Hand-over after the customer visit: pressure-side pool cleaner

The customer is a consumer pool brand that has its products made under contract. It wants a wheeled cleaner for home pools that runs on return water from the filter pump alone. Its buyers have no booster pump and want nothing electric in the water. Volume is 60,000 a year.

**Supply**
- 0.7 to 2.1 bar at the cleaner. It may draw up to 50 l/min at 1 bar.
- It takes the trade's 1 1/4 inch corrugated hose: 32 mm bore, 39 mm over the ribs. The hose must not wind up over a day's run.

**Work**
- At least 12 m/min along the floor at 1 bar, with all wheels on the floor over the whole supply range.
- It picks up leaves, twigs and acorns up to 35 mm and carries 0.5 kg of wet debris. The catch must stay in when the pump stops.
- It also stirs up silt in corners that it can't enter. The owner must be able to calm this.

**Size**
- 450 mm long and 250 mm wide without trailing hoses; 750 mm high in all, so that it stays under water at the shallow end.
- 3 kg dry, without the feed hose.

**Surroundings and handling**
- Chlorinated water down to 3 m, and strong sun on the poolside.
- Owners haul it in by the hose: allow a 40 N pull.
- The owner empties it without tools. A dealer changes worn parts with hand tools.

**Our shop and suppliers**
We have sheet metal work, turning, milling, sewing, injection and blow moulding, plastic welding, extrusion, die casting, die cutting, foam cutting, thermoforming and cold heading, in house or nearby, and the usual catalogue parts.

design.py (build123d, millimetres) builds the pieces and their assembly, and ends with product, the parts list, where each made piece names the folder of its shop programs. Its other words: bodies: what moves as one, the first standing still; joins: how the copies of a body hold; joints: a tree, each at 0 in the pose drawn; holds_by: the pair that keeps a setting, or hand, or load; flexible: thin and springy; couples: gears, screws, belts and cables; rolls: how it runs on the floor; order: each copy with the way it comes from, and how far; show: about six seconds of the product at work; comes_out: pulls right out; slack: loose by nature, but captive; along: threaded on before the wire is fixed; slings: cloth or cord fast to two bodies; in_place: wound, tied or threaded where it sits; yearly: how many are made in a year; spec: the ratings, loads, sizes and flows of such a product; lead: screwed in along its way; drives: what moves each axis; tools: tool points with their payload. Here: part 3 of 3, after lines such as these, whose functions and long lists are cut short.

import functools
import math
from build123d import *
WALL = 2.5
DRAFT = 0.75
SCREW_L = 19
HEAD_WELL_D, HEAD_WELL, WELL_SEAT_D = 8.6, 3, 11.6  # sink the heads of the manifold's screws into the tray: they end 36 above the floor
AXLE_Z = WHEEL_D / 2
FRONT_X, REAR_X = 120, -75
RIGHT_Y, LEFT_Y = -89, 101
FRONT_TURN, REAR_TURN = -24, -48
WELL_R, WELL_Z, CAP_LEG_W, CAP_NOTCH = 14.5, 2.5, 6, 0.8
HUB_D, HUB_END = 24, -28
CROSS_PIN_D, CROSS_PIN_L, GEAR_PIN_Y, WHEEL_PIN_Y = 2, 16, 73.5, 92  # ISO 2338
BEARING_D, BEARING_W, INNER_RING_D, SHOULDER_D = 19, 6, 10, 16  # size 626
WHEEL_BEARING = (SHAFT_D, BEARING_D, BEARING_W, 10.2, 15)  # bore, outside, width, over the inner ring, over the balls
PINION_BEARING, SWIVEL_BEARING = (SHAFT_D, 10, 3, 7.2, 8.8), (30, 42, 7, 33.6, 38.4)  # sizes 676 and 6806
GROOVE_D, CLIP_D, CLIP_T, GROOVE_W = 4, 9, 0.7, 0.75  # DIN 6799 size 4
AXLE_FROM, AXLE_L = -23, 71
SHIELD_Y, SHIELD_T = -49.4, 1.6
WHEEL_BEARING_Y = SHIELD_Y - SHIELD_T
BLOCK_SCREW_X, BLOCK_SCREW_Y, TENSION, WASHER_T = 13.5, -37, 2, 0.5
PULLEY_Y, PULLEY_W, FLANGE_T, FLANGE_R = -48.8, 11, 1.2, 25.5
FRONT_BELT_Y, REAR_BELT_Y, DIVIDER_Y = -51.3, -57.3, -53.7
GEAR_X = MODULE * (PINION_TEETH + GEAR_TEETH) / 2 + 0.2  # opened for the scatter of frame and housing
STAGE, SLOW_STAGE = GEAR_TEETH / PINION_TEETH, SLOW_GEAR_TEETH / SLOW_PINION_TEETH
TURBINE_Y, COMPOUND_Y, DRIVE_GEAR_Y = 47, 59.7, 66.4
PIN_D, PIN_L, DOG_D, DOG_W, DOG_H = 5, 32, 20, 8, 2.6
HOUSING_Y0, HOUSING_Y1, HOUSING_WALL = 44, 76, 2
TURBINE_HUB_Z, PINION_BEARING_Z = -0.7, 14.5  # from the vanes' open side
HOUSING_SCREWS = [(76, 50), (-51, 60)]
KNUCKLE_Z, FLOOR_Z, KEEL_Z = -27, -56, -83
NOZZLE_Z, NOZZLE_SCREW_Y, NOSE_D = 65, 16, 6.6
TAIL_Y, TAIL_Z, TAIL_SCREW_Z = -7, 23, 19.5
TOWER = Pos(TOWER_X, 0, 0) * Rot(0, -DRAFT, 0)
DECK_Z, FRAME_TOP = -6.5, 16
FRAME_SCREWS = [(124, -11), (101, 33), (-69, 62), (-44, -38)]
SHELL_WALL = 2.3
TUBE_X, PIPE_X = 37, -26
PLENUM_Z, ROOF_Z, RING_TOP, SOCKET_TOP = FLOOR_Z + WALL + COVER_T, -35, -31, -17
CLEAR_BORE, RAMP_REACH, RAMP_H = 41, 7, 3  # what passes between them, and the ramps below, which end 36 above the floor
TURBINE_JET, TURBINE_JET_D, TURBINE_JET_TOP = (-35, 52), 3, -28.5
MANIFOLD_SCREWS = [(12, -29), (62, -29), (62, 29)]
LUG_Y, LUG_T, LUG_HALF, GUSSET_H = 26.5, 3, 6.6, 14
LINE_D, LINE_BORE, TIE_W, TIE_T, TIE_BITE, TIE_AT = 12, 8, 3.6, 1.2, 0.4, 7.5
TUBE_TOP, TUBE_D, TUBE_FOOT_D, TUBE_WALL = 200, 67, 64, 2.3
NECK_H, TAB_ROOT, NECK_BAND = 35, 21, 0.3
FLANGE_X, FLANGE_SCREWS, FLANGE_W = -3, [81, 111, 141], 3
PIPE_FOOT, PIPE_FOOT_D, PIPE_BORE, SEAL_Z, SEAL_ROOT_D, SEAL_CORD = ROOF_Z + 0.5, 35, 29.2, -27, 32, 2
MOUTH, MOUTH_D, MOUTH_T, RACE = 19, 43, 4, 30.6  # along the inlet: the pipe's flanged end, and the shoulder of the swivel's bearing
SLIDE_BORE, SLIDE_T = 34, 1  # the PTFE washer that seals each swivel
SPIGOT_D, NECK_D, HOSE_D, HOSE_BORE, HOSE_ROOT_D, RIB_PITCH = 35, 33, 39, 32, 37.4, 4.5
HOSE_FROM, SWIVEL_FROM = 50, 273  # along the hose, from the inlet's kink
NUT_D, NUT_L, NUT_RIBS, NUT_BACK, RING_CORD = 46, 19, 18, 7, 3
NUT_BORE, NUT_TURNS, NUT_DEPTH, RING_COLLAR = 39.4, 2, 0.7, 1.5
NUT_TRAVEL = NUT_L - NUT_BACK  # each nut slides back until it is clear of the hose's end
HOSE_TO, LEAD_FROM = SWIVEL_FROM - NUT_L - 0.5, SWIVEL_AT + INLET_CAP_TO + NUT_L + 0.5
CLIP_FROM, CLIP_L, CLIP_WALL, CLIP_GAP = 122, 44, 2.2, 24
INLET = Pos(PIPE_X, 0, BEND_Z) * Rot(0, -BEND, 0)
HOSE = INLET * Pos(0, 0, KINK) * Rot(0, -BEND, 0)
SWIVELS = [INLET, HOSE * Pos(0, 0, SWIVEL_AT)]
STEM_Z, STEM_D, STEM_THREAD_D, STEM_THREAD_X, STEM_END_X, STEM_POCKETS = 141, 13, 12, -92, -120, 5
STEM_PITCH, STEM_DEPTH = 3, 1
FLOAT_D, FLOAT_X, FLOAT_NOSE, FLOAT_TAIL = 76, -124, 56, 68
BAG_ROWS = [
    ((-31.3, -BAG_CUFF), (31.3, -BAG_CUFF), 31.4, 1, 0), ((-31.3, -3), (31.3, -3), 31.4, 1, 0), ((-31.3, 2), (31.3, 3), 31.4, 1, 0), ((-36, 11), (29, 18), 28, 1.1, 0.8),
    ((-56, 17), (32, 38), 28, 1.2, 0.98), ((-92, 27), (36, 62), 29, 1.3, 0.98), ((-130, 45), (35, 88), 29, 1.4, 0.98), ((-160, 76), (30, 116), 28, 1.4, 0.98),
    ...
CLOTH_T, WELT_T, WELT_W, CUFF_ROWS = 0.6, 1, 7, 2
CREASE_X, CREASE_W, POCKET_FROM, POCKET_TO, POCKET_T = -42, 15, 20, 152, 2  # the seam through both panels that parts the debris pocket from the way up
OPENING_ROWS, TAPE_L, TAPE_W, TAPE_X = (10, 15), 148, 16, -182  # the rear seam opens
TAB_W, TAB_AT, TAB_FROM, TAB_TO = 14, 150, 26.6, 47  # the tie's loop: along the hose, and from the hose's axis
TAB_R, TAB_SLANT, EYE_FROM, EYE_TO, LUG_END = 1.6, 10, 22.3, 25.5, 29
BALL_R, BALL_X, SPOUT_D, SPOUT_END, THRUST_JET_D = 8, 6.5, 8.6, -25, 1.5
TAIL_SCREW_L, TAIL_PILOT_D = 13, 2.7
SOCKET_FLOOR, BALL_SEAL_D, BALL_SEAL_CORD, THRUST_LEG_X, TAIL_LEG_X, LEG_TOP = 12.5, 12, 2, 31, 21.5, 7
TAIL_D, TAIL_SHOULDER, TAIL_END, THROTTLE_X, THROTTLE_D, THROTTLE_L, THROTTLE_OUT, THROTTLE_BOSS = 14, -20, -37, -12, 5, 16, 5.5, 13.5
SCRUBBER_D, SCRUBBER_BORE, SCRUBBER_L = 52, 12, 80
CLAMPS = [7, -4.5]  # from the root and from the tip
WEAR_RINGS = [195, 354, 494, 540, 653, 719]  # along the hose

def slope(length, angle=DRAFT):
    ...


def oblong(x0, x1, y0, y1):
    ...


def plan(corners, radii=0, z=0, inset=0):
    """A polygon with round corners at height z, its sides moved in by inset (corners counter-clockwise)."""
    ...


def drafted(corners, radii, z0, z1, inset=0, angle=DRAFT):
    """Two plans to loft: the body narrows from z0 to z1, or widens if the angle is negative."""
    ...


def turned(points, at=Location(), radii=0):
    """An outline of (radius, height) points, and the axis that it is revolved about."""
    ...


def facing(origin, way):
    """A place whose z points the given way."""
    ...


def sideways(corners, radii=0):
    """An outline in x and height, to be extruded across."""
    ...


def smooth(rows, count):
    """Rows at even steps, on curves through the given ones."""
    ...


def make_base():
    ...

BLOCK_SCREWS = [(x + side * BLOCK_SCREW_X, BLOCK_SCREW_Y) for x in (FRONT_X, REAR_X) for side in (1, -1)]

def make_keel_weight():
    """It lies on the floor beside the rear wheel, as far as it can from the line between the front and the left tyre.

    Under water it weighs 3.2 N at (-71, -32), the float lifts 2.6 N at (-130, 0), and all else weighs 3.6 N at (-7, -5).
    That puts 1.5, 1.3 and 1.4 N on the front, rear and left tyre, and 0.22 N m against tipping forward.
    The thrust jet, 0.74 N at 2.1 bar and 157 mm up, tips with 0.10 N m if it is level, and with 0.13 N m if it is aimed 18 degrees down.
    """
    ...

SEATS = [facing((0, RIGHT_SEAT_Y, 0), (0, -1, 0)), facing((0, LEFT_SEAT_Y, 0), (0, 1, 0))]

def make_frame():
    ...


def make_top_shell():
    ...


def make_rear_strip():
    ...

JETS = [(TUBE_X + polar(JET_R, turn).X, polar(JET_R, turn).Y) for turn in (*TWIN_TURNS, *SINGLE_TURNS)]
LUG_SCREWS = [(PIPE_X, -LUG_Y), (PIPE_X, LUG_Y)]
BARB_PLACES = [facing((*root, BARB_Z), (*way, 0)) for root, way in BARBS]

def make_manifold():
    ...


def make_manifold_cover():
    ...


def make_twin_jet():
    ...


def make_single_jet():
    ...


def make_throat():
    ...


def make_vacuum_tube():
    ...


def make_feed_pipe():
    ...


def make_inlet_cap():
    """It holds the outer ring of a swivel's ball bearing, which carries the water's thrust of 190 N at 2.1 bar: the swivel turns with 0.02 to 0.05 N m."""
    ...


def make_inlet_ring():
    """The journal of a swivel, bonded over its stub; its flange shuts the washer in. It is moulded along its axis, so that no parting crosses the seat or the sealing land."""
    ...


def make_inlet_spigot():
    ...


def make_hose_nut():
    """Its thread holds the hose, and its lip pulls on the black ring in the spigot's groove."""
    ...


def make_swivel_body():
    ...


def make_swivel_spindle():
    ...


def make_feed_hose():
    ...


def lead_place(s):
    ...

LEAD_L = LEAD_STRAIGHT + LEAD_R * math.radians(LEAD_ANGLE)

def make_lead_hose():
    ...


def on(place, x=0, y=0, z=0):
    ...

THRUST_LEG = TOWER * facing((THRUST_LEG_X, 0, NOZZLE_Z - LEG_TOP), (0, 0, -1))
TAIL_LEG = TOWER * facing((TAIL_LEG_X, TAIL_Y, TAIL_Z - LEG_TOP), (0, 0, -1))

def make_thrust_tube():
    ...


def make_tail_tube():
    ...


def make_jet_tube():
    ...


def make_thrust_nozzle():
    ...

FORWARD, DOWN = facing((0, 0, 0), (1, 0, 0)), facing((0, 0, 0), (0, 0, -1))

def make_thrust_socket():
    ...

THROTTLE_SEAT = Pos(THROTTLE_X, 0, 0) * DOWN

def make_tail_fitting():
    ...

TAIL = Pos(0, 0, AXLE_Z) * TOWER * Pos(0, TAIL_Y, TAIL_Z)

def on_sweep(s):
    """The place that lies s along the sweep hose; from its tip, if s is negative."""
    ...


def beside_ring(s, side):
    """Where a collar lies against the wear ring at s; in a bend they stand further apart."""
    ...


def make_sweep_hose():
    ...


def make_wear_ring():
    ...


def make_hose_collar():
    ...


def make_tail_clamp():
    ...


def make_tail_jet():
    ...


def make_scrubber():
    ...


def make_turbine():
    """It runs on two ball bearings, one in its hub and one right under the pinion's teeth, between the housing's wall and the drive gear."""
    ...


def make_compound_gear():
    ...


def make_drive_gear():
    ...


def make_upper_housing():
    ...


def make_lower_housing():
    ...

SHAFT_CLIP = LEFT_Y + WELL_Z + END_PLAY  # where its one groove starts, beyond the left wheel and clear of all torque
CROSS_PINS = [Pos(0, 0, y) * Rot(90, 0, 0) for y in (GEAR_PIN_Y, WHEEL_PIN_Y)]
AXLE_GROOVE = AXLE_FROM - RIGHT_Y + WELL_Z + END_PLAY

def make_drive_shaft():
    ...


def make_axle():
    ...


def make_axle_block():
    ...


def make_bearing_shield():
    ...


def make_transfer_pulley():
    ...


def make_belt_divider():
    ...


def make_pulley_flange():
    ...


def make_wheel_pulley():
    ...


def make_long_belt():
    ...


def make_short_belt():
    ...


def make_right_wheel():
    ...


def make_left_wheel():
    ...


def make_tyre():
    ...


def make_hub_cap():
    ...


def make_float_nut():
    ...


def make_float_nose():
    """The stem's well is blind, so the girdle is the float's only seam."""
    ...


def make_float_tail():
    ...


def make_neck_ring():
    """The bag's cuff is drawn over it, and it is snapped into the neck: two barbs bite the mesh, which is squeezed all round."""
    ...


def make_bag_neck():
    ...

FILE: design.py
def bag_rows():
    return smooth([(*rear, *front, *rest) for rear, front, *rest in BAG_ROWS], 2 * len(BAG_ROWS) - 1)


def bag_curve(row, side, out=0.0):
    """A curve across the inside of the bag from seam to seam, on one side of the welt, moved outward by out."""
    x0, z0, x1, z1, depth, fullness, crease = row
    middle, across = Vector(x0 + x1, 0, z0 + z1) / 2, Vector(x1 - x0, 0, z1 - z0) / 2
    fold = math.acos(min(max((middle.X - CREASE_X) / across.X, -0.6), 0.85))
    flat = []
    for turn in [fold * k / 22 for k in range(22)] + [fold + (math.pi - fold) * k / 22 for k in range(23)]:
        dip = 1 - crease * math.exp(-((across.X * (math.cos(turn) - math.cos(fold)) / CREASE_W) ** 2))
        flat.append(Vector((CLOTH_T - across.length) * math.cos(turn), (depth - WELT_T / 2 - CLOTH_T) * dip * abs(math.sin(turn)) ** fullness))
    normals = [Vector(-1, 0), *(Vector(a.Y - b.Y, b.X - a.X).normalized() for a, b in zip(flat, flat[2:])), Vector(1, 0)]
    moved = [point + normal * out for point, normal in zip(flat, normals)]
    points = [middle + across.normalized() * point.X + Vector(0, side * (WELT_T / 2 + point.Y), 0) for point in moved]
    return Edge.make_spline(points, parameters=list(range(len(points))))


def bag_panel(side):
    sections = []
    for row in bag_rows():
        outer, inner = bag_curve(row, side, CLOTH_T), bag_curve(row, side)
        sections.append(Face(Wire([outer, Edge.make_line(outer @ 1, inner @ 1), inner, Edge.make_line(inner @ 0, outer @ 0)])))
    with BuildPart() as panel:
        loft(sections)
    return panel.part


def make_right_bag_panel():
    return bag_panel(-1)


def make_left_bag_panel():
    with BuildPart() as panel:
        mirror(bag_panel(-1), Plane.XZ)
    return panel.part


def welt_outline(heel=False):
    """The edges of the binding that runs round the seam, as far as the opening or below it: corners, and the radii that blend them."""
    rear, front = [[Vector(*row[k]) for row in BAG_ROWS[CUFF_ROWS:]] for k in (0, 1)]
    seam = front + rear[::-1]
    widths = [0, 4] + [WELT_W] * (len(front) - 1) + [3] * 7 + [5, WELT_W + 2, WELT_W, WELT_W, WELT_W, 5, 2, 0]
    outer, inner = [], []
    for before, here, after, width in zip(seam[:1] + seam, seam, seam[1:] + seam[-1:], widths):
        way = ((after - here).normalized() if after != here else Vector()) + ((here - before).normalized() if before != here else Vector())
        out = Vector(way.Y, -way.X).normalized()
        outer.append(here + out * width)
        inner.append(here - out * 5)
    span = slice(CUFF_ROWS - 1 - OPENING_ROWS[0], None) if heel else slice(0, CUFF_ROWS - OPENING_ROWS[1])
    points, outline = outer[span] + inner[span][::-1], []
    for before, here, after in zip(points[-1:] + points, points, points[1:] + points[:1]):
        turn, leg = abs((here - before).get_angle(after - here)), 0.45 * min((here - before).length, (after - here).length)
        outline.append((round(here.X, 1), round(here.Y, 1), int(leg / slope(1, turn / 2)) if turn > 3 else 0))
    return outline


def binding(outline, thickness=WELT_T):
    with BuildPart() as welt:
        extrude(plan([corner[:2] for corner in outline], [corner[2] for corner in outline], -thickness / 2), thickness, dir=(0, 0, 1))
    return welt.part


def make_bag_welt():
    return binding(welt_outline())


def make_heel_welt():
    return binding(welt_outline(heel=True))


POCKET_WELT = [(x, z, 1) for x, z in oblong(CREASE_X - WELT_W / 2, CREASE_X + WELT_W / 2, POCKET_FROM, POCKET_TO)]


def make_pocket_welt():
    return binding(POCKET_WELT, POCKET_T)


def tie_lengths():
    """The tie's three flat stretches: the leg on the welt's right, the slant back from the loop, and the end on its left."""
    slant = math.radians(TAB_SLANT)
    middle = (TAB_R * (1 + math.cos(slant)) - WELT_T - (TAB_R + WELT_T) * (1 - math.cos(slant))) / math.sin(slant)
    return TAB_TO - TAB_FROM, middle, TAB_TO - TAB_FROM - (2 * TAB_R + WELT_T) * math.sin(slant) - middle * math.cos(slant)


def make_bag_tie():
    """A loop of webbing through the collar's eye, with an end sewn to each side of the heel welt."""
    first, middle, last = tie_lengths()
    r = TAB_R + WELT_T / 2
    with BuildPart() as tie:
        with BuildLine() as path:
            edge = Line((TAB_TO, -WELT_T), (TAB_TO - first, -WELT_T))
            edge = JernArc(edge @ 1, edge % 1, r, -180 - TAB_SLANT)
            edge = PolarLine(edge @ 1, middle, direction=edge % 1)
            edge = JernArc(edge @ 1, edge % 1, r, TAB_SLANT)
            PolarLine(edge @ 1, last, direction=edge % 1)
        with BuildSketch(Plane.YZ.offset(TAB_TO)):
            with Locations((-WELT_T, 0)):
                Rectangle(WELT_T, TAB_W)
        sweep(path=path.wire())
    return tie.part


def tie_eye():
    z = TAB_AT - CLIP_FROM - CLIP_L / 2
    return sideways(oblong(EYE_FROM, EYE_TO, z - TAB_W / 2 - 0.7, z + TAB_W / 2 + 0.7), 0.6)


def make_tie_collar():
    bore, r, end, gap = HOSE_D / 2 - 0.15, HOSE_D / 2 + CLIP_WALL, CLIP_L / 2, CLIP_GAP / 2
    waist = slope(end)
    lips = [[(x, side * y) for x, y in ((-15, gap), (-15, gap + 2.8), (-28, gap + 6.5), (-28.7, gap + 4))][::side] for side in (1, -1)]
    with BuildPart() as collar:
        revolve(*turned([(0, -end), (r - waist, -end), (r, 0), (r - waist, end), (0, end)]))
        for z in (end, -end):
            for corners in (*lips, oblong(bore, LUG_END, -0.2, 2.3)):  # two lips, and the lug for the bag's tie
                loft(drafted(corners, 0, 0, z), ruled=True)
            loft(drafted(oblong(-40, 0, 0.3 - gap, gap - 0.3), 0, 0, z, angle=-DRAFT), ruled=True, mode=Mode.SUBTRACT)
        revolve(*turned([(0, -end), (bore + waist, -end), (bore, 0), (bore + waist, end), (0, end)]), mode=Mode.SUBTRACT)
        extrude(tie_eye(), 5, both=True, mode=Mode.SUBTRACT)
    return collar.part


# ---------------------------------------------------------------- bought parts

def pan_screw(d, length, head_d, head_h, point):
    with BuildPart() as screw:
        revolve(*turned([(0, -length), (point[0], -length), (d / 2, point[1] - length), (d / 2, 0), (head_d / 2, 0), (head_d / 2, 0.55 * head_h), (0.32 * head_d, head_h), (0, head_h)]))
        with BuildSketch(Plane.XY.offset(head_h)):
            Rectangle(0.55 * head_d, 0.9)
            Rectangle(0.9, 0.55 * head_d)
        extrude(amount=-0.6 * head_h, mode=Mode.SUBTRACT)
    return screw.part


def make_screw():
    return pan_screw(4.2, SCREW_L, 8, 3.5, (0.4, 3.4))


def make_tail_screw():
    return pan_screw(3.5, TAIL_SCREW_L, 6.6, 2.9, (0.35, 2.8))


def make_flange_screw():
    return pan_screw(4, 12, 8, 3.1, (1.55, 0.5))


def make_throttle_screw():
    with BuildPart() as screw:
        revolve(*turned([(0, -THROTTLE_L), (1.9, -THROTTLE_L), (2.5, 0.6 - THROTTLE_L), (2.5, 0), (4.25, 0), (4.25, 4.5), (3.85, 5), (0, 5)]))
        with BuildSketch(Plane.XY.offset(5)):
            RegularPolygon(2, 6, major_radius=False)
        extrude(amount=-2.7, mode=Mode.SUBTRACT)
    return screw.part


def ring(d, bore, z0, z1):
    with BuildPart() as part:
        revolve(*turned(oblong(bore / 2, d / 2, z0, z1)))
    return part.part


def make_insert():
    return ring(5, 4, -6, 0)


def make_lock_washer():
    return ring(9, 4.3, 0, WASHER_T)


def make_swivel_washer():
    return ring(SWIVEL_BEARING[1], SLIDE_BORE, -SLIDE_T, 0)


def make_cross_pin():
    with BuildPart() as pin:
        Cylinder(CROSS_PIN_D / 2, CROSS_PIN_L, align=(Align.CENTER, Align.CENTER, Align.MIN))
        chamfer(pin.edges().filter_by(GeomType.CIRCLE), 0.2)
    return pin.part


def make_tape():
    with BuildPart() as tape:
        Box(TAPE_W, WELT_T / 2, TAPE_L, align=(Align.MIN, Align.CENTER, Align.CENTER))
    return tape.part


def ball_track(width, inner, balls, play=0.0):
    return ring(balls + 2 * play, inner - 0.2, width / 4 - play, 3 * width / 4 + play)


def inner_ring_of(bore, outside, width, inner, balls):
    with BuildPart() as part:
        add([ring(inner, bore, 0, width), ball_track(width, inner, balls)])
    return part.part


def outer_ring_of(bore, outside, width, inner, balls):
    with BuildPart() as part:
        add(ring(outside, inner + 0.1, 0.3, width - 0.3))
        add(ring(outside, balls, 0, width))
        add(ball_track(width, inner, balls, 0.05), mode=Mode.SUBTRACT)
    return part.part


def make_inner_ring():
    return inner_ring_of(*WHEEL_BEARING)


def make_outer_ring():
    return outer_ring_of(*WHEEL_BEARING)


def make_pinion_inner_ring():
    return inner_ring_of(*PINION_BEARING)


def make_pinion_outer_ring():
    return outer_ring_of(*PINION_BEARING)


def make_swivel_inner_ring():
    return inner_ring_of(*SWIVEL_BEARING)


def make_swivel_outer_ring():
    return outer_ring_of(*SWIVEL_BEARING)


def make_gear_pin():
    with BuildPart() as pin:
        Cylinder(PIN_D / 2, PIN_L, align=(Align.CENTER, Align.CENTER, Align.MIN))
        chamfer(pin.edges().filter_by(GeomType.CIRCLE), 0.4)
    return pin.part


def make_e_clip():
    with BuildPart() as clip:
        with BuildSketch():
            Circle(CLIP_D / 2)
            Circle(GROOVE_D / 2, mode=Mode.SUBTRACT)
            Polygon((0, -1.7), (CLIP_D, -2.4), (CLIP_D, 2.4), (0, 1.7), align=None, mode=Mode.SUBTRACT)
        extrude(amount=CLIP_T)
    return clip.part


def o_ring(bore, cord):
    with BuildPart() as seal:
        Torus((bore + cord) / 2, cord / 2)
    return seal.part


def make_pipe_seal():
    return o_ring(SEAL_ROOT_D, SEAL_CORD)


def make_ball_seal():
    return o_ring(BALL_SEAL_D, BALL_SEAL_CORD)


def make_hose_ring():
    return o_ring(NECK_D, RING_CORD)


def make_tube_tie():
    with BuildPart() as tie:
        add(ring(LINE_D + 2 * TIE_T - TIE_BITE, LINE_D - TIE_BITE, -TIE_W / 2, TIE_W / 2))
        with Locations((0, LINE_D / 2 + 2.3, 0)):
            Box(6.4, 4.4, 6.2)
    return tie.part


CHASSIS = Pos(0, 0, AXLE_Z)


def leftward(x, y):
    return CHASSIS * facing((x, y, 0), (0, 1, 0))


def rightward(x, y):
    return CHASSIS * facing((x, y, 0), (0, -1, 0))


WHEELS = [rightward(FRONT_X, RIGHT_Y) * Rot(0, 0, FRONT_TURN), rightward(REAR_X, RIGHT_Y) * Rot(0, 0, REAR_TURN), leftward(0, LEFT_Y)]
AXLES = (FRONT_X, REAR_X)
BEARINGS = [CHASSIS * at for at in SEATS] + [leftward(0, TURBINE_Y + TURBINE_HUB_Z)] + [place for x in AXLES for place in (rightward(x, WHEEL_BEARING_Y), rightward(x, RIGHT_Y - WELL_Z + BEARING_W))]
NUTS = [Pos(0, 0, HOSE_FROM), Pos(0, 0, HOSE_TO) * Rot(180, 0, 0), Pos(0, 0, LEAD_FROM)]
TIES = [BARB_PLACES[0] * Rot(0, 0, 180), BARB_PLACES[1] * Rot(0, 0, 180), BARB_PLACES[2], BARB_PLACES[3] * Rot(0, 0, 180), THRUST_LEG * Rot(0, 0, 180), TAIL_LEG]
SWIVEL_BEARINGS = [CHASSIS * at * Pos(0, 0, RACE - SWIVEL_BEARING[2]) for at in SWIVELS]
BAG = CHASSIS * Pos(TUBE_X, 0, TUBE_TOP + NECK_H)
OPENING = BAG * Pos(TAPE_X, 0, sum(BAG_ROWS[row][0][1] for row in OPENING_ROWS) / 2)
FLOAT = CHASSIS * Pos(FLOAT_X, 0, STEM_Z)
THRUST = CHASSIS * TOWER * Pos(0, 0, NOZZLE_Z)
THROTTLE = TAIL * THROTTLE_SEAT * Pos(0, 0, THROTTLE_BOSS + THROTTLE_OUT)
BACKWARD = facing((0, 0, 0), (-1, 0, 0))
COLLARS = [beside_ring(s, side) for s in WEAR_RINGS for side in (-1, 1)]

if __name__ == "__main__":
    screw, tail_screw, flange_screw, insert, e_clip, tie = make_screw(), make_tail_screw(), make_flange_screw(), make_insert(), make_e_clip(), make_tube_tie()
    inner_ring, outer_ring, tyre, hub_cap = make_inner_ring(), make_outer_ring(), make_tyre(), make_hub_cap()
    right_wheel, wheel_pulley, axle, axle_block, shield = make_right_wheel(), make_wheel_pulley(), make_axle(), make_axle_block(), make_bearing_shield()
    nut, hose_ring, wear_ring, collar = make_hose_nut(), make_hose_ring(), make_wear_ring(), make_hose_collar()
    lock_washer, swivel_washer, cross_pin, tail_clamp, tape = make_lock_washer(), make_swivel_washer(), make_cross_pin(), make_tail_clamp(), make_tape()
    inlet_cap, inlet_ring, swivel_inner_ring, swivel_outer_ring = make_inlet_cap(), make_inlet_ring(), make_swivel_inner_ring(), make_swivel_outer_ring()
    assembly = Compound(children=[
        CHASSIS * make_base(),  # Base-1
        CHASSIS * make_keel_weight(),  # Keel weight-1
        CHASSIS * make_frame(),  # Frame-1
        CHASSIS * make_top_shell(),  # Top shell-1
        CHASSIS * make_rear_strip(),  # Rear strip-1
        CHASSIS * make_manifold(),  # Manifold-1
        CHASSIS * Pos(0, 0, PLENUM_Z) * make_manifold_cover(),  # Manifold cover-1
        CHASSIS * Pos(TUBE_X, 0, ROOF_Z) * make_twin_jet(),  # Twin jet-1
        CHASSIS * Pos(TUBE_X, 0, ROOF_Z) * make_single_jet(),  # Single jet-1
        CHASSIS * Pos(TUBE_X, 0, 0) * make_throat(),  # Throat-1
        CHASSIS * Pos(TUBE_X, 0, 0) * make_vacuum_tube(),  # Vacuum tube-1
        CHASSIS * Pos(PIPE_X, 0, 0) * make_feed_pipe(),  # Feed pipe-1
        CHASSIS * Pos(PIPE_X, 0, SEAL_Z) * make_pipe_seal(),  # Pipe seal-1
        *[CHASSIS * facing((FLANGE_X, FLANGE_W + 6, z), (0, 1, 0)) * insert for z in FLANGE_SCREWS],  # Insert
        *[CHASSIS * facing((FLANGE_X, -FLANGE_W, z), (0, -1, 0)) * flange_screw for z in FLANGE_SCREWS],  # Flange screw
        CHASSIS * make_thrust_tube(),  # Thrust tube-1
        CHASSIS * make_tail_tube(),  # Tail tube-1
        CHASSIS * make_jet_tube(),  # Jet tube-1
        *[CHASSIS * at * Pos(0, 0, TIE_AT) * tie for at in TIES],  # Tube tie
        THRUST * make_thrust_socket(),  # Thrust socket-1
        THRUST * Pos(BALL_X, 0, 0) * BACKWARD * make_thrust_nozzle(),  # Thrust nozzle-1
        THRUST * Pos(SOCKET_FLOOR - BALL_SEAL_CORD / 2, 0, 0) * FORWARD * make_ball_seal(),  # Ball seal-1
        TAIL * make_tail_fitting(),  # Tail fitting-1
        *[TAIL * Pos(0, 0, side * TAIL_SCREW_Z) * BACKWARD * tail_screw for side in (1, -1)],  # Tail screw
        THROTTLE * make_throttle_screw(),  # Throttle screw-1
        CHASSIS * make_lower_housing(),  # Lower housing-1
        CHASSIS * make_upper_housing(),  # Upper housing-1
        leftward(0, TURBINE_Y) * make_turbine(),  # Turbine-1
        leftward(0, TURBINE_Y + PINION_BEARING_Z) * make_pinion_inner_ring(),  # Pinion inner ring-1
        leftward(0, TURBINE_Y + PINION_BEARING_Z) * make_pinion_outer_ring(),  # Pinion outer ring-1
        leftward(GEAR_X, COMPOUND_Y) * make_compound_gear(),  # Compound gear-1
        leftward(GEAR_X, HOUSING_Y0) * make_gear_pin(),  # Gear pin-1
        leftward(0, DRIVE_GEAR_Y) * make_drive_gear(),  # Drive gear-1
        leftward(0, 0) * make_drive_shaft(),  # Drive shaft-1
        *[leftward(0, 0) * at * Pos(0, 0, -CROSS_PIN_L / 2) * cross_pin for at in CROSS_PINS],  # Cross pin
        rightward(0, PULLEY_Y) * make_transfer_pulley(),  # Transfer pulley-1
        rightward(0, DIVIDER_Y) * make_belt_divider(),  # Belt divider-1
        rightward(0, PULLEY_Y - PULLEY_W) * make_pulley_flange(),  # Pulley flange-1
        rightward(0, FRONT_BELT_Y) * make_long_belt(),  # Long belt-1
        rightward(REAR_X, REAR_BELT_Y) * make_short_belt(),  # Short belt-1
        *[CHASSIS * Pos(x, 0, 0) * axle_block for x in AXLES],  # Axle block
        *[rightward(x, AXLE_FROM) * axle for x in AXLES],  # Axle
        *[rightward(x, SHIELD_Y) * shield for x in AXLES],  # Bearing shield
        *[at * inner_ring for at in BEARINGS],  # Inner ring
        *[at * outer_ring for at in BEARINGS],  # Outer ring
        *[at * right_wheel for at in WHEELS[:2]],  # Right wheel

        *[at * Pos(0, 0, HUB_END) * Rot(180, 0, 0) * wheel_pulley for at in WHEELS[:2]],  # Wheel pulley
        WHEELS[2] * make_left_wheel(),  # Left wheel-1
        *[at * tyre for at in WHEELS],  # Tyre
        *[at * hub_cap for at in WHEELS],  # Hub cap
        leftward(0, SHAFT_CLIP + (GROOVE_W - CLIP_T) / 2) * Rot(0, 0, 90) * e_clip,  # E-clip-1
        *[rightward(x, AXLE_FROM - AXLE_GROOVE - (GROOVE_W - CLIP_T) / 2) * Rot(0, 0, -90) * e_clip for x in AXLES],  # E-clip
        *[CHASSIS * Pos(x, y, WALL) * screw for x, y in HOUSING_SCREWS],  # Screw
        *[CHASSIS * Pos(x, y, DECK_Z + WALL) * lock_washer for x, y in BLOCK_SCREWS],  # Lock washer
        *[CHASSIS * Pos(x, y, DECK_Z + WALL + WASHER_T) * screw for x, y in BLOCK_SCREWS],  # Screw
        *[CHASSIS * Pos(x, y, DECK_Z) * screw for x, y in FRAME_SCREWS],  # Screw
        *[CHASSIS * Pos(x, y, SOCKET_TOP + LUG_T + 0.03) * screw for x, y in LUG_SCREWS],  # Screw
        *[THRUST * Pos(-SHELL_WALL, side * NOZZLE_SCREW_Y, 0) * BACKWARD * screw for side in (1, -1)],  # Screw
        *[CHASSIS * Pos(x, y, FLOOR_Z + HEAD_WELL) * DOWN * screw for x, y in MANIFOLD_SCREWS],  # Screw
        *[CHASSIS * at * inlet_cap for at in SWIVELS],  # Inlet cap
        *[CHASSIS * at * inlet_ring for at in SWIVELS],  # Inlet ring
        *[at * swivel_inner_ring for at in SWIVEL_BEARINGS],  # Swivel inner ring
        *[at * swivel_outer_ring for at in SWIVEL_BEARINGS],  # Swivel outer ring
        CHASSIS * HOSE * make_inlet_spigot(),  # Inlet spigot-1
        CHASSIS * HOSE * Pos(0, 0, HOSE_FROM) * make_feed_hose(),  # Feed hose-1
        *[CHASSIS * HOSE * at * Pos(0, 0, -NUT_BACK) * nut for at in NUTS],  # Hose nut
        *[CHASSIS * HOSE * at * Pos(0, 0, -RING_COLLAR - RING_CORD / 2) * hose_ring for at in NUTS],  # Hose ring
        CHASSIS * HOSE * Pos(0, 0, HOSE_TO) * make_swivel_body(),  # Swivel body-1
        CHASSIS * HOSE * Pos(0, 0, LEAD_FROM) * make_swivel_spindle(),  # Swivel spindle-1
        *[at * swivel_washer for at in SWIVEL_BEARINGS],  # Swivel washer
        CHASSIS * HOSE * Pos(0, 0, LEAD_FROM) * make_lead_hose(),  # Lead hose-1
        CHASSIS * HOSE * Pos(0, 0, CLIP_FROM + CLIP_L / 2) * make_tie_collar(),  # Tie collar-1
        CHASSIS * HOSE * Pos(0, 0, TAB_AT) * make_bag_tie(),  # Bag tie-1
        FLOAT * FORWARD * make_float_nose(),  # Float nose-1
        FLOAT * FORWARD * make_float_nut(),  # Float nut-1
        FLOAT * BACKWARD * make_float_tail(),  # Float tail-1
        CHASSIS * Pos(TUBE_X, 0, TUBE_TOP) * make_bag_neck(),  # Bag neck-1
        BAG * make_neck_ring(),  # Neck ring-1
        BAG * make_right_bag_panel(),  # Right bag panel-1
        BAG * make_left_bag_panel(),  # Left bag panel-1
        BAG * Plane.XZ.location * make_bag_welt(),  # Bag welt-1
        BAG * Plane.XZ.location * make_heel_welt(),  # Heel welt-1
        BAG * Plane.XZ.location * make_pocket_welt(),  # Pocket welt-1
        OPENING * Pos(0, -WELT_T / 4, 0) * tape,  # Hook tape-1
        OPENING * Pos(0, WELT_T / 4, 0) * tape,  # Loop tape-1
        Location() * make_sweep_hose(),  # Sweep hose-1
        *[on_sweep(s) * tail_clamp for s in CLAMPS],  # Tail clamp
        *[on_sweep(s) * wear_ring for s in WEAR_RINGS],  # Wear ring
        *[on_sweep(s) * collar for s in COLLARS],  # Hose collar
        on_sweep(-10) * Pos(0, 0, 10) * make_tail_jet(),  # Tail jet-1
        on_sweep(-10) * Pos(0, 0, 16 - SCRUBBER_L) * make_scrubber(),  # Scrubber-1
    ])


def copies(name, *numbers):
    return [f"{name}-{n}" for n in numbers]


def made(name, material, finish="white plastic", **more):
    return {name: {"folder": name.lower().replace(" ", "_"), "material": material, "finish": finish, **more}}


def thread(male, d, pitch, start, end):
    return [{"male": male, "d": d, "pitch": pitch, "from": start, "to": end}]


def put(*names, way=(0, 0, 1), travel=40, **more):
    return {"put": list(names), "from": list(way), "travel": travel, **more}


def way_of(place, x=0, y=0, z=0):
    return list(on(place, x, y, z) - place.position)


ACETAL, BLUE, BLACK, STEEL = "acetal (POM)", "#16287d plastic", "black plastic", "stainless steel"
UNDER, AHEAD, ASTERN, LEFT, RIGHT = (0, 0, -1), (1, 0, 0), (-1, 0, 0), (0, 1, 0), (0, -1, 0)
INLET_WAY, INLET_BACK, HOSE_WAY, HOSE_BACK = way_of(INLET, z=1), way_of(INLET, z=-1), way_of(HOSE, z=1), way_of(HOSE, z=-1)
TOWER_IN, TOWER_OUT, TIP_WAY = way_of(TOWER, x=1), way_of(TOWER, x=-1), way_of(on_sweep(-10), z=1)
INTO_MESH = [[-2.2, 0, 0.75], [0, 0, 70]]  # a gear is lowered behind its place, and slides down its cradle into the compound gear's teeth
BALL_BEARING = {"bought": "ball bearing 626, acetal rings, stainless balls", "material": ACETAL}
SMALL_BEARING = {"bought": "ball bearing 676, 6 x 10 x 3, stainless", "material": "stainless steel 316", "finish": STEEL, "grams": 0.4}
LARGE_BEARING = {"bought": "ball bearing 6806, acetal rings, stainless balls", "material": ACETAL, "finish": "white plastic", "grams": 5}
SOFT_TUBE = {"material": "TPE", "finish": "#e4e8e4 plastic", "flexible": True}
POOL_HOSE = {"material": "TPE", "finish": "white plastic", "flexible": True}
FEED = list(on(CHASSIS * HOSE * Pos(0, 0, LEAD_FROM) * lead_place(LEAD_L - 3)))
OUTLETS = [
    (on(CHASSIS, *TURBINE_JET, TURBINE_JET_TOP - 1), 3), (on(THRUST, SPOUT_END + 12), 2.8), (on(on_sweep(-10), z=10), 3),  # the thrust jet as far as its taper, which ends in 1.5
    *[(on(CHASSIS, x, y, ROOF_Z + 9), 3) for x, y in JETS],
]
# At 1 bar the churning in the flooded housing holds the free wheels to their set speed. They give the running torque at 19 rpm, and at the set speed from 1.6 bar.
WHEEL_RPM, RUNNING_TORQUE, STALL_TORQUE, MOST_BAR = 30, 0.5, 0.9, 2.1


def wheel_steps(n):
    inner, outer = 2 + 2 * n, 3 + 2 * n
    return [
        {"group": f"pulley {n}", "steps": [put(f"Wheel pulley-{n}"), put(f"Inner ring-{inner}", f"Outer ring-{inner}", way=LEFT)]}, put(f"@pulley {n}", way=RIGHT, travel=60),
        put(*copies("Screw", inner - 1, outer - 1)),
        {"group": f"wheel {n}", "steps": [put(f"Right wheel-{n}"), put(f"Inner ring-{outer}", f"Outer ring-{outer}", way=RIGHT), put(f"Tyre-{n}", way=RIGHT)]}, put(f"@wheel {n}", way=RIGHT, travel=70),
    ]


def swivel_steps(n, spindle, out, back):
    """The ring takes bearing and washer into the cap, and the spindle is bonded into it from outside."""
    return [
        put(f"Inlet cap-{n}"), put(f"Swivel inner ring-{n}", f"Swivel outer ring-{n}", way=back), put(f"Swivel washer-{n}", way=back), put(f"Inlet ring-{n}", way=back), put(spindle, way=out),
    ]


def nut_back(n, way):
    """A hose nut is slid back while its ring and the hose go on, and is then screwed onto the hose."""
    return {f"Hose nut-{n}": [NUT_TRAVEL * v for v in way]}


product = {
    "name": "Pressure-side pool cleaner",
    "yearly": 60000,
    "pieces": {
        **made("Base", "ASA"), **made("Keel weight", "stainless steel 316", STEEL), **made("Frame", "ASA"), **made("Top shell", "PC", BLUE), **made("Rear strip", "PC", BLUE),
        **made("Manifold", "ASA"), **made("Manifold cover", "ASA"), **made("Twin jet", "ASA", "dark grey plastic"), **made("Single jet", "ASA", "dark grey plastic"),
        **made("Throat", "ASA"), **made("Vacuum tube", "ASA"), **made("Feed pipe", "ASA"),
        **made("Thrust socket", "ASA"), **made("Thrust nozzle", ACETAL),
        **made("Tail fitting", "ASA", threads=thread(False, THROTTLE_D, 0.8, [THROTTLE_X, 0, -THROTTLE_BOSS], [THROTTLE_X, 0, -2])),
        **made("Lower housing", "ASA"), **made("Upper housing", "ASA"),
        **made("Turbine", ACETAL, BLACK), **made("Compound gear", ACETAL, BLACK), **made("Drive gear", ACETAL, BLACK),
        **made("Drive shaft", "stainless steel 316", STEEL), **made("Axle", "stainless steel 316", STEEL),
        **made("Transfer pulley", ACETAL), **made("Belt divider", ACETAL), **made("Pulley flange", ACETAL), **made("Axle block", ACETAL), **made("Bearing shield", ACETAL),
        **made("Right wheel", "ASA"), **made("Left wheel", "ASA"), **made("Wheel pulley", ACETAL), **made("Tyre", "TPU", "white plastic"), **made("Hub cap", "ASA"),
        **made("Inlet cap", "ASA"), **made("Inlet ring", "ASA"), **made("Inlet spigot", "ASA"), **made("Hose nut", ACETAL),
        **made("Swivel body", "ASA"), **made("Swivel spindle", "ASA"), **made("Tie collar", ACETAL),
        **made("Float nose", "HDPE"), **made("Float nut", "HDPE"), **made("Float tail", "HDPE"),
        **made("Bag neck", ACETAL), **made("Neck ring", ACETAL), **made("Right bag panel", "fabric", "white fabric"), **made("Left bag panel", "fabric", "white fabric"),
        **made("Bag welt", "fabric", "white fabric"), **made("Heel welt", "fabric", "white fabric"), **made("Pocket welt", "fabric", "white fabric"), **made("Bag tie", "fabric", "white fabric"),
        **made("Tail clamp", ACETAL), **made("Wear ring", "TPU", "#39407a plastic"), **made("Hose collar", ACETAL), **made("Tail jet", ACETAL), **made("Scrubber", "foam", "black foam"),
        "Screw": {"bought": "TAPPING 4.2x19", "material": "stainless steel 316", "finish": STEEL},
        "Tail screw": {"bought": "TAPPING 3.5x13", "material": "stainless steel 316", "finish": STEEL},
        "Flange screw": {"bought": "ISO7045 M4x12", "material": "stainless steel 316", "finish": STEEL},
        "Throttle screw": {"bought": "ISO4762 M5x16", "material": "stainless steel 316", "finish": STEEL},  # with a nylon patch that locks and seals its thread
        "Lock washer": {"bought": "DIN137 M4", "material": "stainless spring steel 301", "finish": STEEL},
        "Cross pin": {"bought": "ISO2338 2x16", "material": "stainless steel 316", "finish": STEEL},
        "Swivel washer": {"bought": "PTFE washer 34 x 42 x 1", "material": "PTFE", "finish": "white plastic", "grams": 1},
        "Hook tape": {"bought": "hook tape 16 wide, sew-on, cut to 148", "material": "fabric", "finish": "white fabric", "grams": 0.8},
        "Loop tape": {"bought": "loop tape 16 wide, sew-on, cut to 148", "material": "fabric", "finish": "white fabric", "grams": 0.8},
        "Insert": {"bought": "INSERT M4x6"},
        "Gear pin": {"bought": "ISO2338 5x32", "material": "stainless steel 316", "finish": STEEL},
        "E-clip": {"bought": "DIN6799 4", "material": "stainless spring steel 301", "finish": STEEL},
        "Inner ring": {**BALL_BEARING, "finish": BLACK, "grams": 1.5},
        "Outer ring": {**BALL_BEARING, "finish": BLACK, "grams": 1.5},
        "Pinion inner ring": SMALL_BEARING, "Pinion outer ring": SMALL_BEARING, "Swivel inner ring": LARGE_BEARING, "Swivel outer ring": LARGE_BEARING,
        "Pipe seal": {"bought": "ORING 32x2", "material": "rubber EPDM"},
        "Ball seal": {"bought": "ORING 12x2", "material": "rubber EPDM"},
        "Hose ring": {"bought": "ORING 33x3", "material": "rubber EPDM"},
        "Long belt": {"bought": "timing belt T5, 4 wide, endless, 390 long, 78 teeth", "material": "TPU", "finish": "#1f3f8f plastic", "grams": 3.3, "flexible": True},
        "Short belt": {"bought": "timing belt T5, 4 wide, endless, 300 long, 60 teeth", "material": "TPU", "finish": "#1f3f8f plastic", "grams": 2.5, "flexible": True},
        "Thrust tube": {"bought": "soft hose 12 x 8, cut to 135", "grams": 10, **SOFT_TUBE},
        "Tail tube": {"bought": "soft hose 12 x 8, cut to 100", "grams": 7, **SOFT_TUBE},
        "Jet tube": {"bought": "soft hose 12 x 8, cut to 135", "grams": 10, **SOFT_TUBE},
        "Sweep hose": {"bought": "soft hose 13.5 x 9.5, cut to 820", "grams": 72, **SOFT_TUBE},
        "Feed hose": {"bought": "corrugated pool hose 1 1/4 inch with cuffs, 204 long", "grams": 42, **POOL_HOSE},
        "Lead hose": {"bought": "corrugated pool hose 1 1/4 inch with cuff, first 110 of its length", "grams": 22, **POOL_HOSE},
        "Tube tie": {"bought": "cable tie 3.6 x 140, nylon, 180 N", "material": "pa66", "finish": BLACK, "grams": 0.4, "flexible": True},
    },
    "bodies": {
        "chassis": ["Base-1"],
        "shaft": ["Drive shaft-1", "Drive gear-1", "Transfer pulley-1", "Belt divider-1", "Pulley flange-1", "Left wheel-1", "Tyre-3", "Hub cap-3", *copies("Inner ring", 1, 2, 3), "Pinion inner ring-1", "E-clip-1", *copies("Cross pin", 1, 2)],
        "compound": ["Compound gear-1"],
        "turbine": ["Turbine-1", "Outer ring-3", "Pinion outer ring-1"],
        "front wheel": ["Right wheel-1", "Wheel pulley-1", "Tyre-1", "Hub cap-1", *copies("Outer ring", 4, 5)],
        "rear wheel": ["Right wheel-2", "Wheel pulley-2", "Tyre-2", "Hub cap-2", *copies("Outer ring", 6, 7)],
        "nozzle": ["Thrust nozzle-1"],
        "throttle": ["Throttle screw-1"],
        "inlet": [
            "Inlet ring-1", "Swivel inner ring-1", "Inlet spigot-1", "Feed hose-1", *copies("Hose nut", 1, 2), *copies("Hose ring", 1, 2), "Tie collar-1",
            "Swivel body-1", "Inlet cap-2", "Swivel outer ring-2", "Swivel washer-2",
        ],
        "lead": ["Swivel spindle-1", "Inlet ring-2", "Swivel inner ring-2", "Lead hose-1", "Hose nut-3", "Hose ring-3"],
    },
    "joins": [
        ["Manifold cover-1", "Manifold-1", "weld"], ["Twin jet-1", "Manifold-1", "weld"], ["Single jet-1", "Manifold-1", "weld"],
        *[[insert, "Feed pipe-1", "press"] for insert in copies("Insert", 1, 2, 3)],  # melted in against a shoulder
        ["Thrust tube-1", "Manifold-1", "press"], ["Thrust tube-1", "Thrust socket-1", "press"], ["Tail tube-1", "Manifold-1", "press"], ["Tail tube-1", "Tail fitting-1", "press"], ["Jet tube-1", "Manifold-1", "press"],
        *[[f"Tube tie-{n}", f"{tube} tube-1", "clamp"] for n, tube in enumerate(["Thrust", "Tail", "Jet", "Jet", "Thrust", "Tail"], 1)],
        *[[f"Outer ring-{n}", seat, "press"] for n, seat in enumerate(["Frame-1", "Frame-1", "Turbine-1", "Wheel pulley-1", "Right wheel-1", "Wheel pulley-2", "Right wheel-2"], 1)],
        *[[pin, "Drive shaft-1", "press"] for pin in copies("Cross pin", 1, 2)], ["Transfer pulley-1", "Drive shaft-1", "press"], ["Pinion outer ring-1", "Turbine-1", "press"],
        ["Belt divider-1", "Transfer pulley-1", "weld"], ["Pulley flange-1", "Transfer pulley-1", "weld"],
        *[[f"Axle block-{n}", f"Axle-{n}", "overmould"] for n in (1, 2)],
        *[[f"Wheel pulley-{n}", f"Right wheel-{n}", "press"] for n in (1, 2)],
        *[[f"{piece}-{n}", wheel, how] for n, wheel in enumerate(["Right wheel-1", "Right wheel-2", "Left wheel-1"], 1) for piece, how in (("Tyre", "press"), ("Hub cap", "snap"))],  # the tyres are stretched on
        ["Top shell-1", "Vacuum tube-1", "snap"], ["Bag neck-1", "Vacuum tube-1", "snap"], ["Neck ring-1", "Bag neck-1", "snap"], ["Thrust socket-1", "Base-1", "snap"],
        ["Inlet cap-1", "Feed pipe-1", "weld"], ["Inlet cap-2", "Swivel body-1", "weld"], ["Inlet spigot-1", "Inlet ring-1", "glue"], ["Swivel spindle-1", "Inlet ring-2", "glue"],
        *[[f"{piece}-{n}", f"Inlet cap-{n}", "press"] for n in (1, 2) for piece in ("Swivel outer ring", "Swivel washer")],
        ["Feed hose-1", "Inlet spigot-1", "press"], ["Feed hose-1", "Swivel body-1", "press"], ["Lead hose-1", "Swivel spindle-1", "press"],
        ["Hose nut-1", "Feed hose-1", "press"], ["Hose nut-2", "Feed hose-1", "press"], ["Hose nut-3", "Lead hose-1", "press"],  # each nut is screwed onto its cuff once the hose is on
        ["Tie collar-1", "Feed hose-1", "clamp"],
        ["Float tail-1", "Float nose-1", "weld"], ["Float nut-1", "Float nose-1", "weld"],
        *[[f"{side} bag panel-1", other, "sew"] for side in ("Right", "Left") for other in ("Bag welt-1", "Heel welt-1", "Pocket welt-1")],
        *[[f"{side} bag panel-1", "Neck ring-1", "clamp"] for side in ("Right", "Left")],
        ["Hook tape-1", "Right bag panel-1", "sew"], ["Loop tape-1", "Left bag panel-1", "sew"], ["Bag tie-1", "Heel welt-1", "sew"],
        ["Bag tie-1", "Tie collar-1", "tie"],
        ["Sweep hose-1", "Tail fitting-1", "press"], *[[clamp, "Sweep hose-1", "press"] for clamp in copies("Tail clamp", 1, 2)], ["Tail jet-1", "Sweep hose-1", "press"], ["Scrubber-1", "Sweep hose-1", "press"],
        *[[f"Hose collar-{n + 1}", "Sweep hose-1", "press"] for n in range(len(COLLARS))],
    ],
    "joints": [
        {"name": "shaft", "type": "hinge", "on": "chassis", "moves": "shaft", "at": [0, 0, AXLE_Z], "axis": LEFT},
        {"name": "compound", "type": "hinge", "on": "chassis", "moves": "compound", "at": [GEAR_X, COMPOUND_Y, AXLE_Z], "axis": LEFT},
        {"name": "turbine", "type": "hinge", "on": "chassis", "moves": "turbine", "at": [0, TURBINE_Y, AXLE_Z], "axis": LEFT},
        {"name": "front wheel", "type": "hinge", "on": "chassis", "moves": "front wheel", "at": [FRONT_X, RIGHT_Y, AXLE_Z], "axis": LEFT},
        {"name": "rear wheel", "type": "hinge", "on": "chassis", "moves": "rear wheel", "at": [REAR_X, RIGHT_Y, AXLE_Z], "axis": LEFT},
        {"name": "nozzle", "type": "ball", "on": "chassis", "moves": "nozzle", "at": list(on(THRUST, BALL_X)), "axis": TOWER_OUT, "range": [-18, 18], "holds_by": ["Ball seal-1", "Thrust nozzle-1"]},
        {"name": "throttle", "type": "screw", "on": "chassis", "moves": "throttle", "at": list(THROTTLE.position), "axis": way_of(THROTTLE, z=-1), "pitch": 0.8, "range": [(THROTTLE_OUT - THROTTLE_L - 0.4) / 0.8 * 360, THROTTLE_OUT / 0.8 * 360], "comes_out": True},
        # The inlet swivel lets the hose swing from side to side as far as the bag's tie allows; the hose swivel beyond the tie lets out the twist.
        {"name": "inlet swivel", "type": "hinge", "on": "chassis", "moves": "inlet", "at": list(on(CHASSIS * INLET, z=RACE)), "axis": INLET_WAY, "slack": True},
        {"name": "hose swivel", "type": "hinge", "on": "inlet", "moves": "lead", "at": list(on(CHASSIS * SWIVELS[1], z=RACE)), "axis": HOSE_WAY, "holds_by": "load"},
    ],
    "couples": [
        {"follows": "compound", "drive": "shaft", "ratio": -SLOW_STAGE, "between": ["Compound gear-1", "Drive gear-1"]},
        {"follows": "turbine", "drive": "compound", "ratio": -STAGE, "between": ["Turbine-1", "Compound gear-1"]},
        {"follows": "front wheel", "drive": "shaft", "between": ["Wheel pulley-1", "Transfer pulley-1"], "belt": "Long belt-1"},
        {"follows": "rear wheel", "drive": "shaft", "between": ["Wheel pulley-2", "Transfer pulley-1"], "belt": "Short belt-1"},
    ],
    # Its six outlets: three vacuum jets of 3.2, the turbine jet of 3, the thrust jet of 1.5 and the tail jet of 4. The pump's switch is the only stop.
    "drives": [{"joint": "shaft", "by": ["Lower housing-1", "Turbine-1"], "rated": RUNNING_TORQUE, "peak": STALL_TORQUE, "speed": 6 * WHEEL_RPM}],
    "tools": [{"on": "Bag neck-1", "at": list(BAG.position), "payload_kg": 0.5}],
    "slings": [["Bag tie-1", "chassis", "inlet"]],
    "rolls": {"along": AHEAD, "wheels": [["shaft", "Tyre-3"], ["front wheel", "Tyre-1"], ["rear wheel", "Tyre-2"]], "driven_by": "shaft"},
    # The inner tubes are bent by hand onto their barbs. The endless belts are hung over the transfer pulley and the bare axles, while the axle blocks are loose
    "order": [
        put("Base-1"), put("Keel weight-1", travel=70),
        {"group": "manifold", "steps": [
            put("Manifold-1"), put("Manifold cover-1", way=UNDER), put("Twin jet-1", "Single jet-1"),
            {"put": ["Jet tube-1"], "in_place": "threaded"}, put("Thrust tube-1", "Tail tube-1", way=ASTERN), {"put": copies("Tube tie", 1, 2, 3, 4), "in_place": "tied"},
        ]},
        put("@manifold", travel=150), put(*copies("Screw", 15, 16, 17), way=UNDER),
        {"put": ["Tail fitting-1"], "path": [way_of(TOWER, x=42), [0, 0, 90]]}, put(*copies("Tail screw", 1, 2), way=TOWER_OUT), put("Throttle screw-1", way=way_of(THROTTLE, z=1), travel=15),
        {"put": ["Tube tie-6"], "in_place": "tied"},
        {"group": "thrust jet", "steps": [put("Thrust socket-1"), put("Ball seal-1", way=TOWER_OUT), put("Thrust nozzle-1", way=TOWER_OUT)]},
        put("@thrust jet", way=TOWER_IN, travel=50), {"put": ["Tube tie-5"], "in_place": "tied"},
        {"group": "running gear", "steps": [
            put("Frame-1"), put("Lower housing-1", travel=70),
            {"group": "compound", "steps": [put("Compound gear-1"), put("Gear pin-1", way=LEFT)]}, put("@compound", travel=70), {"put": ["Drive gear-1"], "path": INTO_MESH},
            {"group": "turbine", "steps": [put("Turbine-1"), put("Pinion inner ring-1", "Pinion outer ring-1", way=RIGHT), put("Inner ring-3", "Outer ring-3", way=RIGHT)]}, {"put": ["@turbine"], "path": INTO_MESH},
            {"group": "shaft", "steps": [put("Drive shaft-1"), put("Cross pin-1")]}, put("@shaft", way=LEFT, travel=180),
            put("Inner ring-1", "Outer ring-1", way=RIGHT), put("Inner ring-2", "Outer ring-2", way=LEFT), put("Cross pin-2"),
            put("Upper housing-1", travel=60), put(*copies("Screw", 1, 2)),
            {"group": "transfer", "steps": [put("Transfer pulley-1"), put("Belt divider-1", way=RIGHT), put("Pulley flange-1", way=RIGHT)]}, put("@transfer", way=RIGHT),
            *[step for n in (1, 2) for step in ({"group": f"axle {n}", "steps": [put(f"Axle-{n}"), put(f"Axle block-{n}", way=LEFT)]}, put(f"@axle {n}"))],
            put(*copies("Lock washer", 1, 2, 3, 4)), put(*copies("Bearing shield", 1, 2), way=RIGHT, travel=60),
            {"put": ["Long belt-1"], "in_place": "wound"}, {"put": ["Short belt-1"], "in_place": "wound"}, *wheel_steps(1), *wheel_steps(2),
            {"group": "left wheel", "steps": [put("Left wheel-1"), put("Tyre-3", way=LEFT)]}, put("@left wheel", way=LEFT),
            {"put": ["E-clip-1"], "path": [[0, 0, 8], [0, 30, 0]]}, {"put": copies("E-clip", 2, 3), "path": [[0, 0, 8], [0, -30, 0]]},
            put(*copies("Hub cap", 1, 2), way=RIGHT), put("Hub cap-3", way=LEFT),
        ]},
        put("@running gear", travel=200), put(*copies("Screw", 7, 8, 9, 10)), put("Throat-1", travel=140),
        {"group": "pipes", "steps": [
            put("Feed pipe-1"), put(*copies("Insert", 1, 2, 3), way=LEFT), put("Pipe seal-1", way=UNDER),
            {"group": "inlet", "steps": swivel_steps(1, "Inlet spigot-1", INLET_WAY, INLET_BACK)}, put("@inlet", way=INLET_WAY),
            put("Vacuum tube-1", way=RIGHT, travel=80), put(*copies("Flange screw", 1, 2, 3), way=RIGHT),
        ]},
        put("@pipes", travel=160), put(*copies("Screw", 11, 12)),
        put("Top shell-1", travel=280), put("Rear strip-1", way=ASTERN, travel=110), put(*copies("Screw", 13, 14), way=TOWER_OUT),
        {"group": "float", "steps": [put("Float nose-1"), put("Float nut-1", way=AHEAD), put("Float tail-1", way=ASTERN)]}, put("@float", way=ASTERN, travel=54, lead=STEM_PITCH, at=list(FLOAT.position)),
        put("Sweep hose-1", way=ASTERN), {"put": ["Tail clamp-1"], "along": "Sweep hose-1"},
        *[{"put": [name], "along": "Sweep hose-1"} for n in range(1, len(WEAR_RINGS) + 1) for name in (f"Hose collar-{2 * n - 1}", f"Wear ring-{n}", f"Hose collar-{2 * n}")],
        put("Tail jet-1", way=TIP_WAY), put("Tail clamp-2", way=TIP_WAY), put("Scrubber-1", way=TIP_WAY, travel=90),
        put("Hose nut-1", way=HOSE_WAY), put("Hose ring-1", way=HOSE_WAY, aside=nut_back(1, HOSE_BACK)),
        {"group": "bag", "steps": [
            put("Right bag panel-1"), put("Bag welt-1", "Heel welt-1", "Pocket welt-1", way=LEFT), put("Hook tape-1", way=LEFT), put("Loop tape-1", way=LEFT), put("Left bag panel-1", way=LEFT),
            {"group": "tie", "steps": [put("Tie collar-1"), {"put": ["Bag tie-1"], "in_place": "threaded"}]}, put("@tie", way=way_of(HOSE, x=-1)),
            put("Neck ring-1", way=UNDER), put("Bag neck-1", way=UNDER),
        ]},
        put("@bag"), put("Feed hose-1", way=HOSE_WAY, travel=130, aside=nut_back(1, HOSE_BACK)),
        {"group": "swivel", "steps": [
            *swivel_steps(2, "Swivel spindle-1", HOSE_WAY, HOSE_BACK), put("Swivel body-1", way=HOSE_BACK),
            put("Hose nut-2", way=HOSE_BACK), put("Hose ring-2", way=HOSE_BACK, aside=nut_back(2, HOSE_WAY)),
            put("Hose nut-3", way=HOSE_WAY), put("Hose ring-3", way=HOSE_WAY, aside=nut_back(3, HOSE_BACK)), put("Lead hose-1", way=HOSE_WAY, aside=nut_back(3, HOSE_BACK)),
        ]},
        put("@swivel", way=HOSE_WAY),
    ],
    "show": [
        {"move": {"nozzle.tilt": 12, "nozzle.lean": 8, "throttle": 360}, "seconds": 1},
        {"move": {"shaft": 360, "hose swivel": 180}, "seconds": 2, "steady": True},
        {"move": {"shaft": 720, "hose swivel": 360, "inlet swivel": 2}, "seconds": 2, "steady": True},
        {"move": {"shaft": 900, "inlet swivel": 0}, "seconds": 1, "steady": True},
    ],
    "spec": {
        "grams": 2500,  # dry, without the long hose
        "loads": [
            *[{"in": name, "bar": MOST_BAR} for name in ("Feed pipe-1", "Manifold-1", "Inlet spigot-1", "Swivel body-1")],
            {"joint": "shaft", "newton_metres": round(MOST_BAR * STALL_TORQUE, 1)}, {"on": "Inlet spigot-1", "newtons": 40, "way": HOSE_WAY},
        ],
        "flows": [
            *[{"of": "water", "bar": 1, "in": FEED, "out": list(out), "bore": bore} for out, bore in OUTLETS],
            {"of": "water", "bar": 0.05, "in": [TUBE_X, 0, AXLE_Z + FLOOR_Z + 1], "out": list(on(BAG, z=-2)), "bore": CLEAR_BORE},
        ],
    },
}
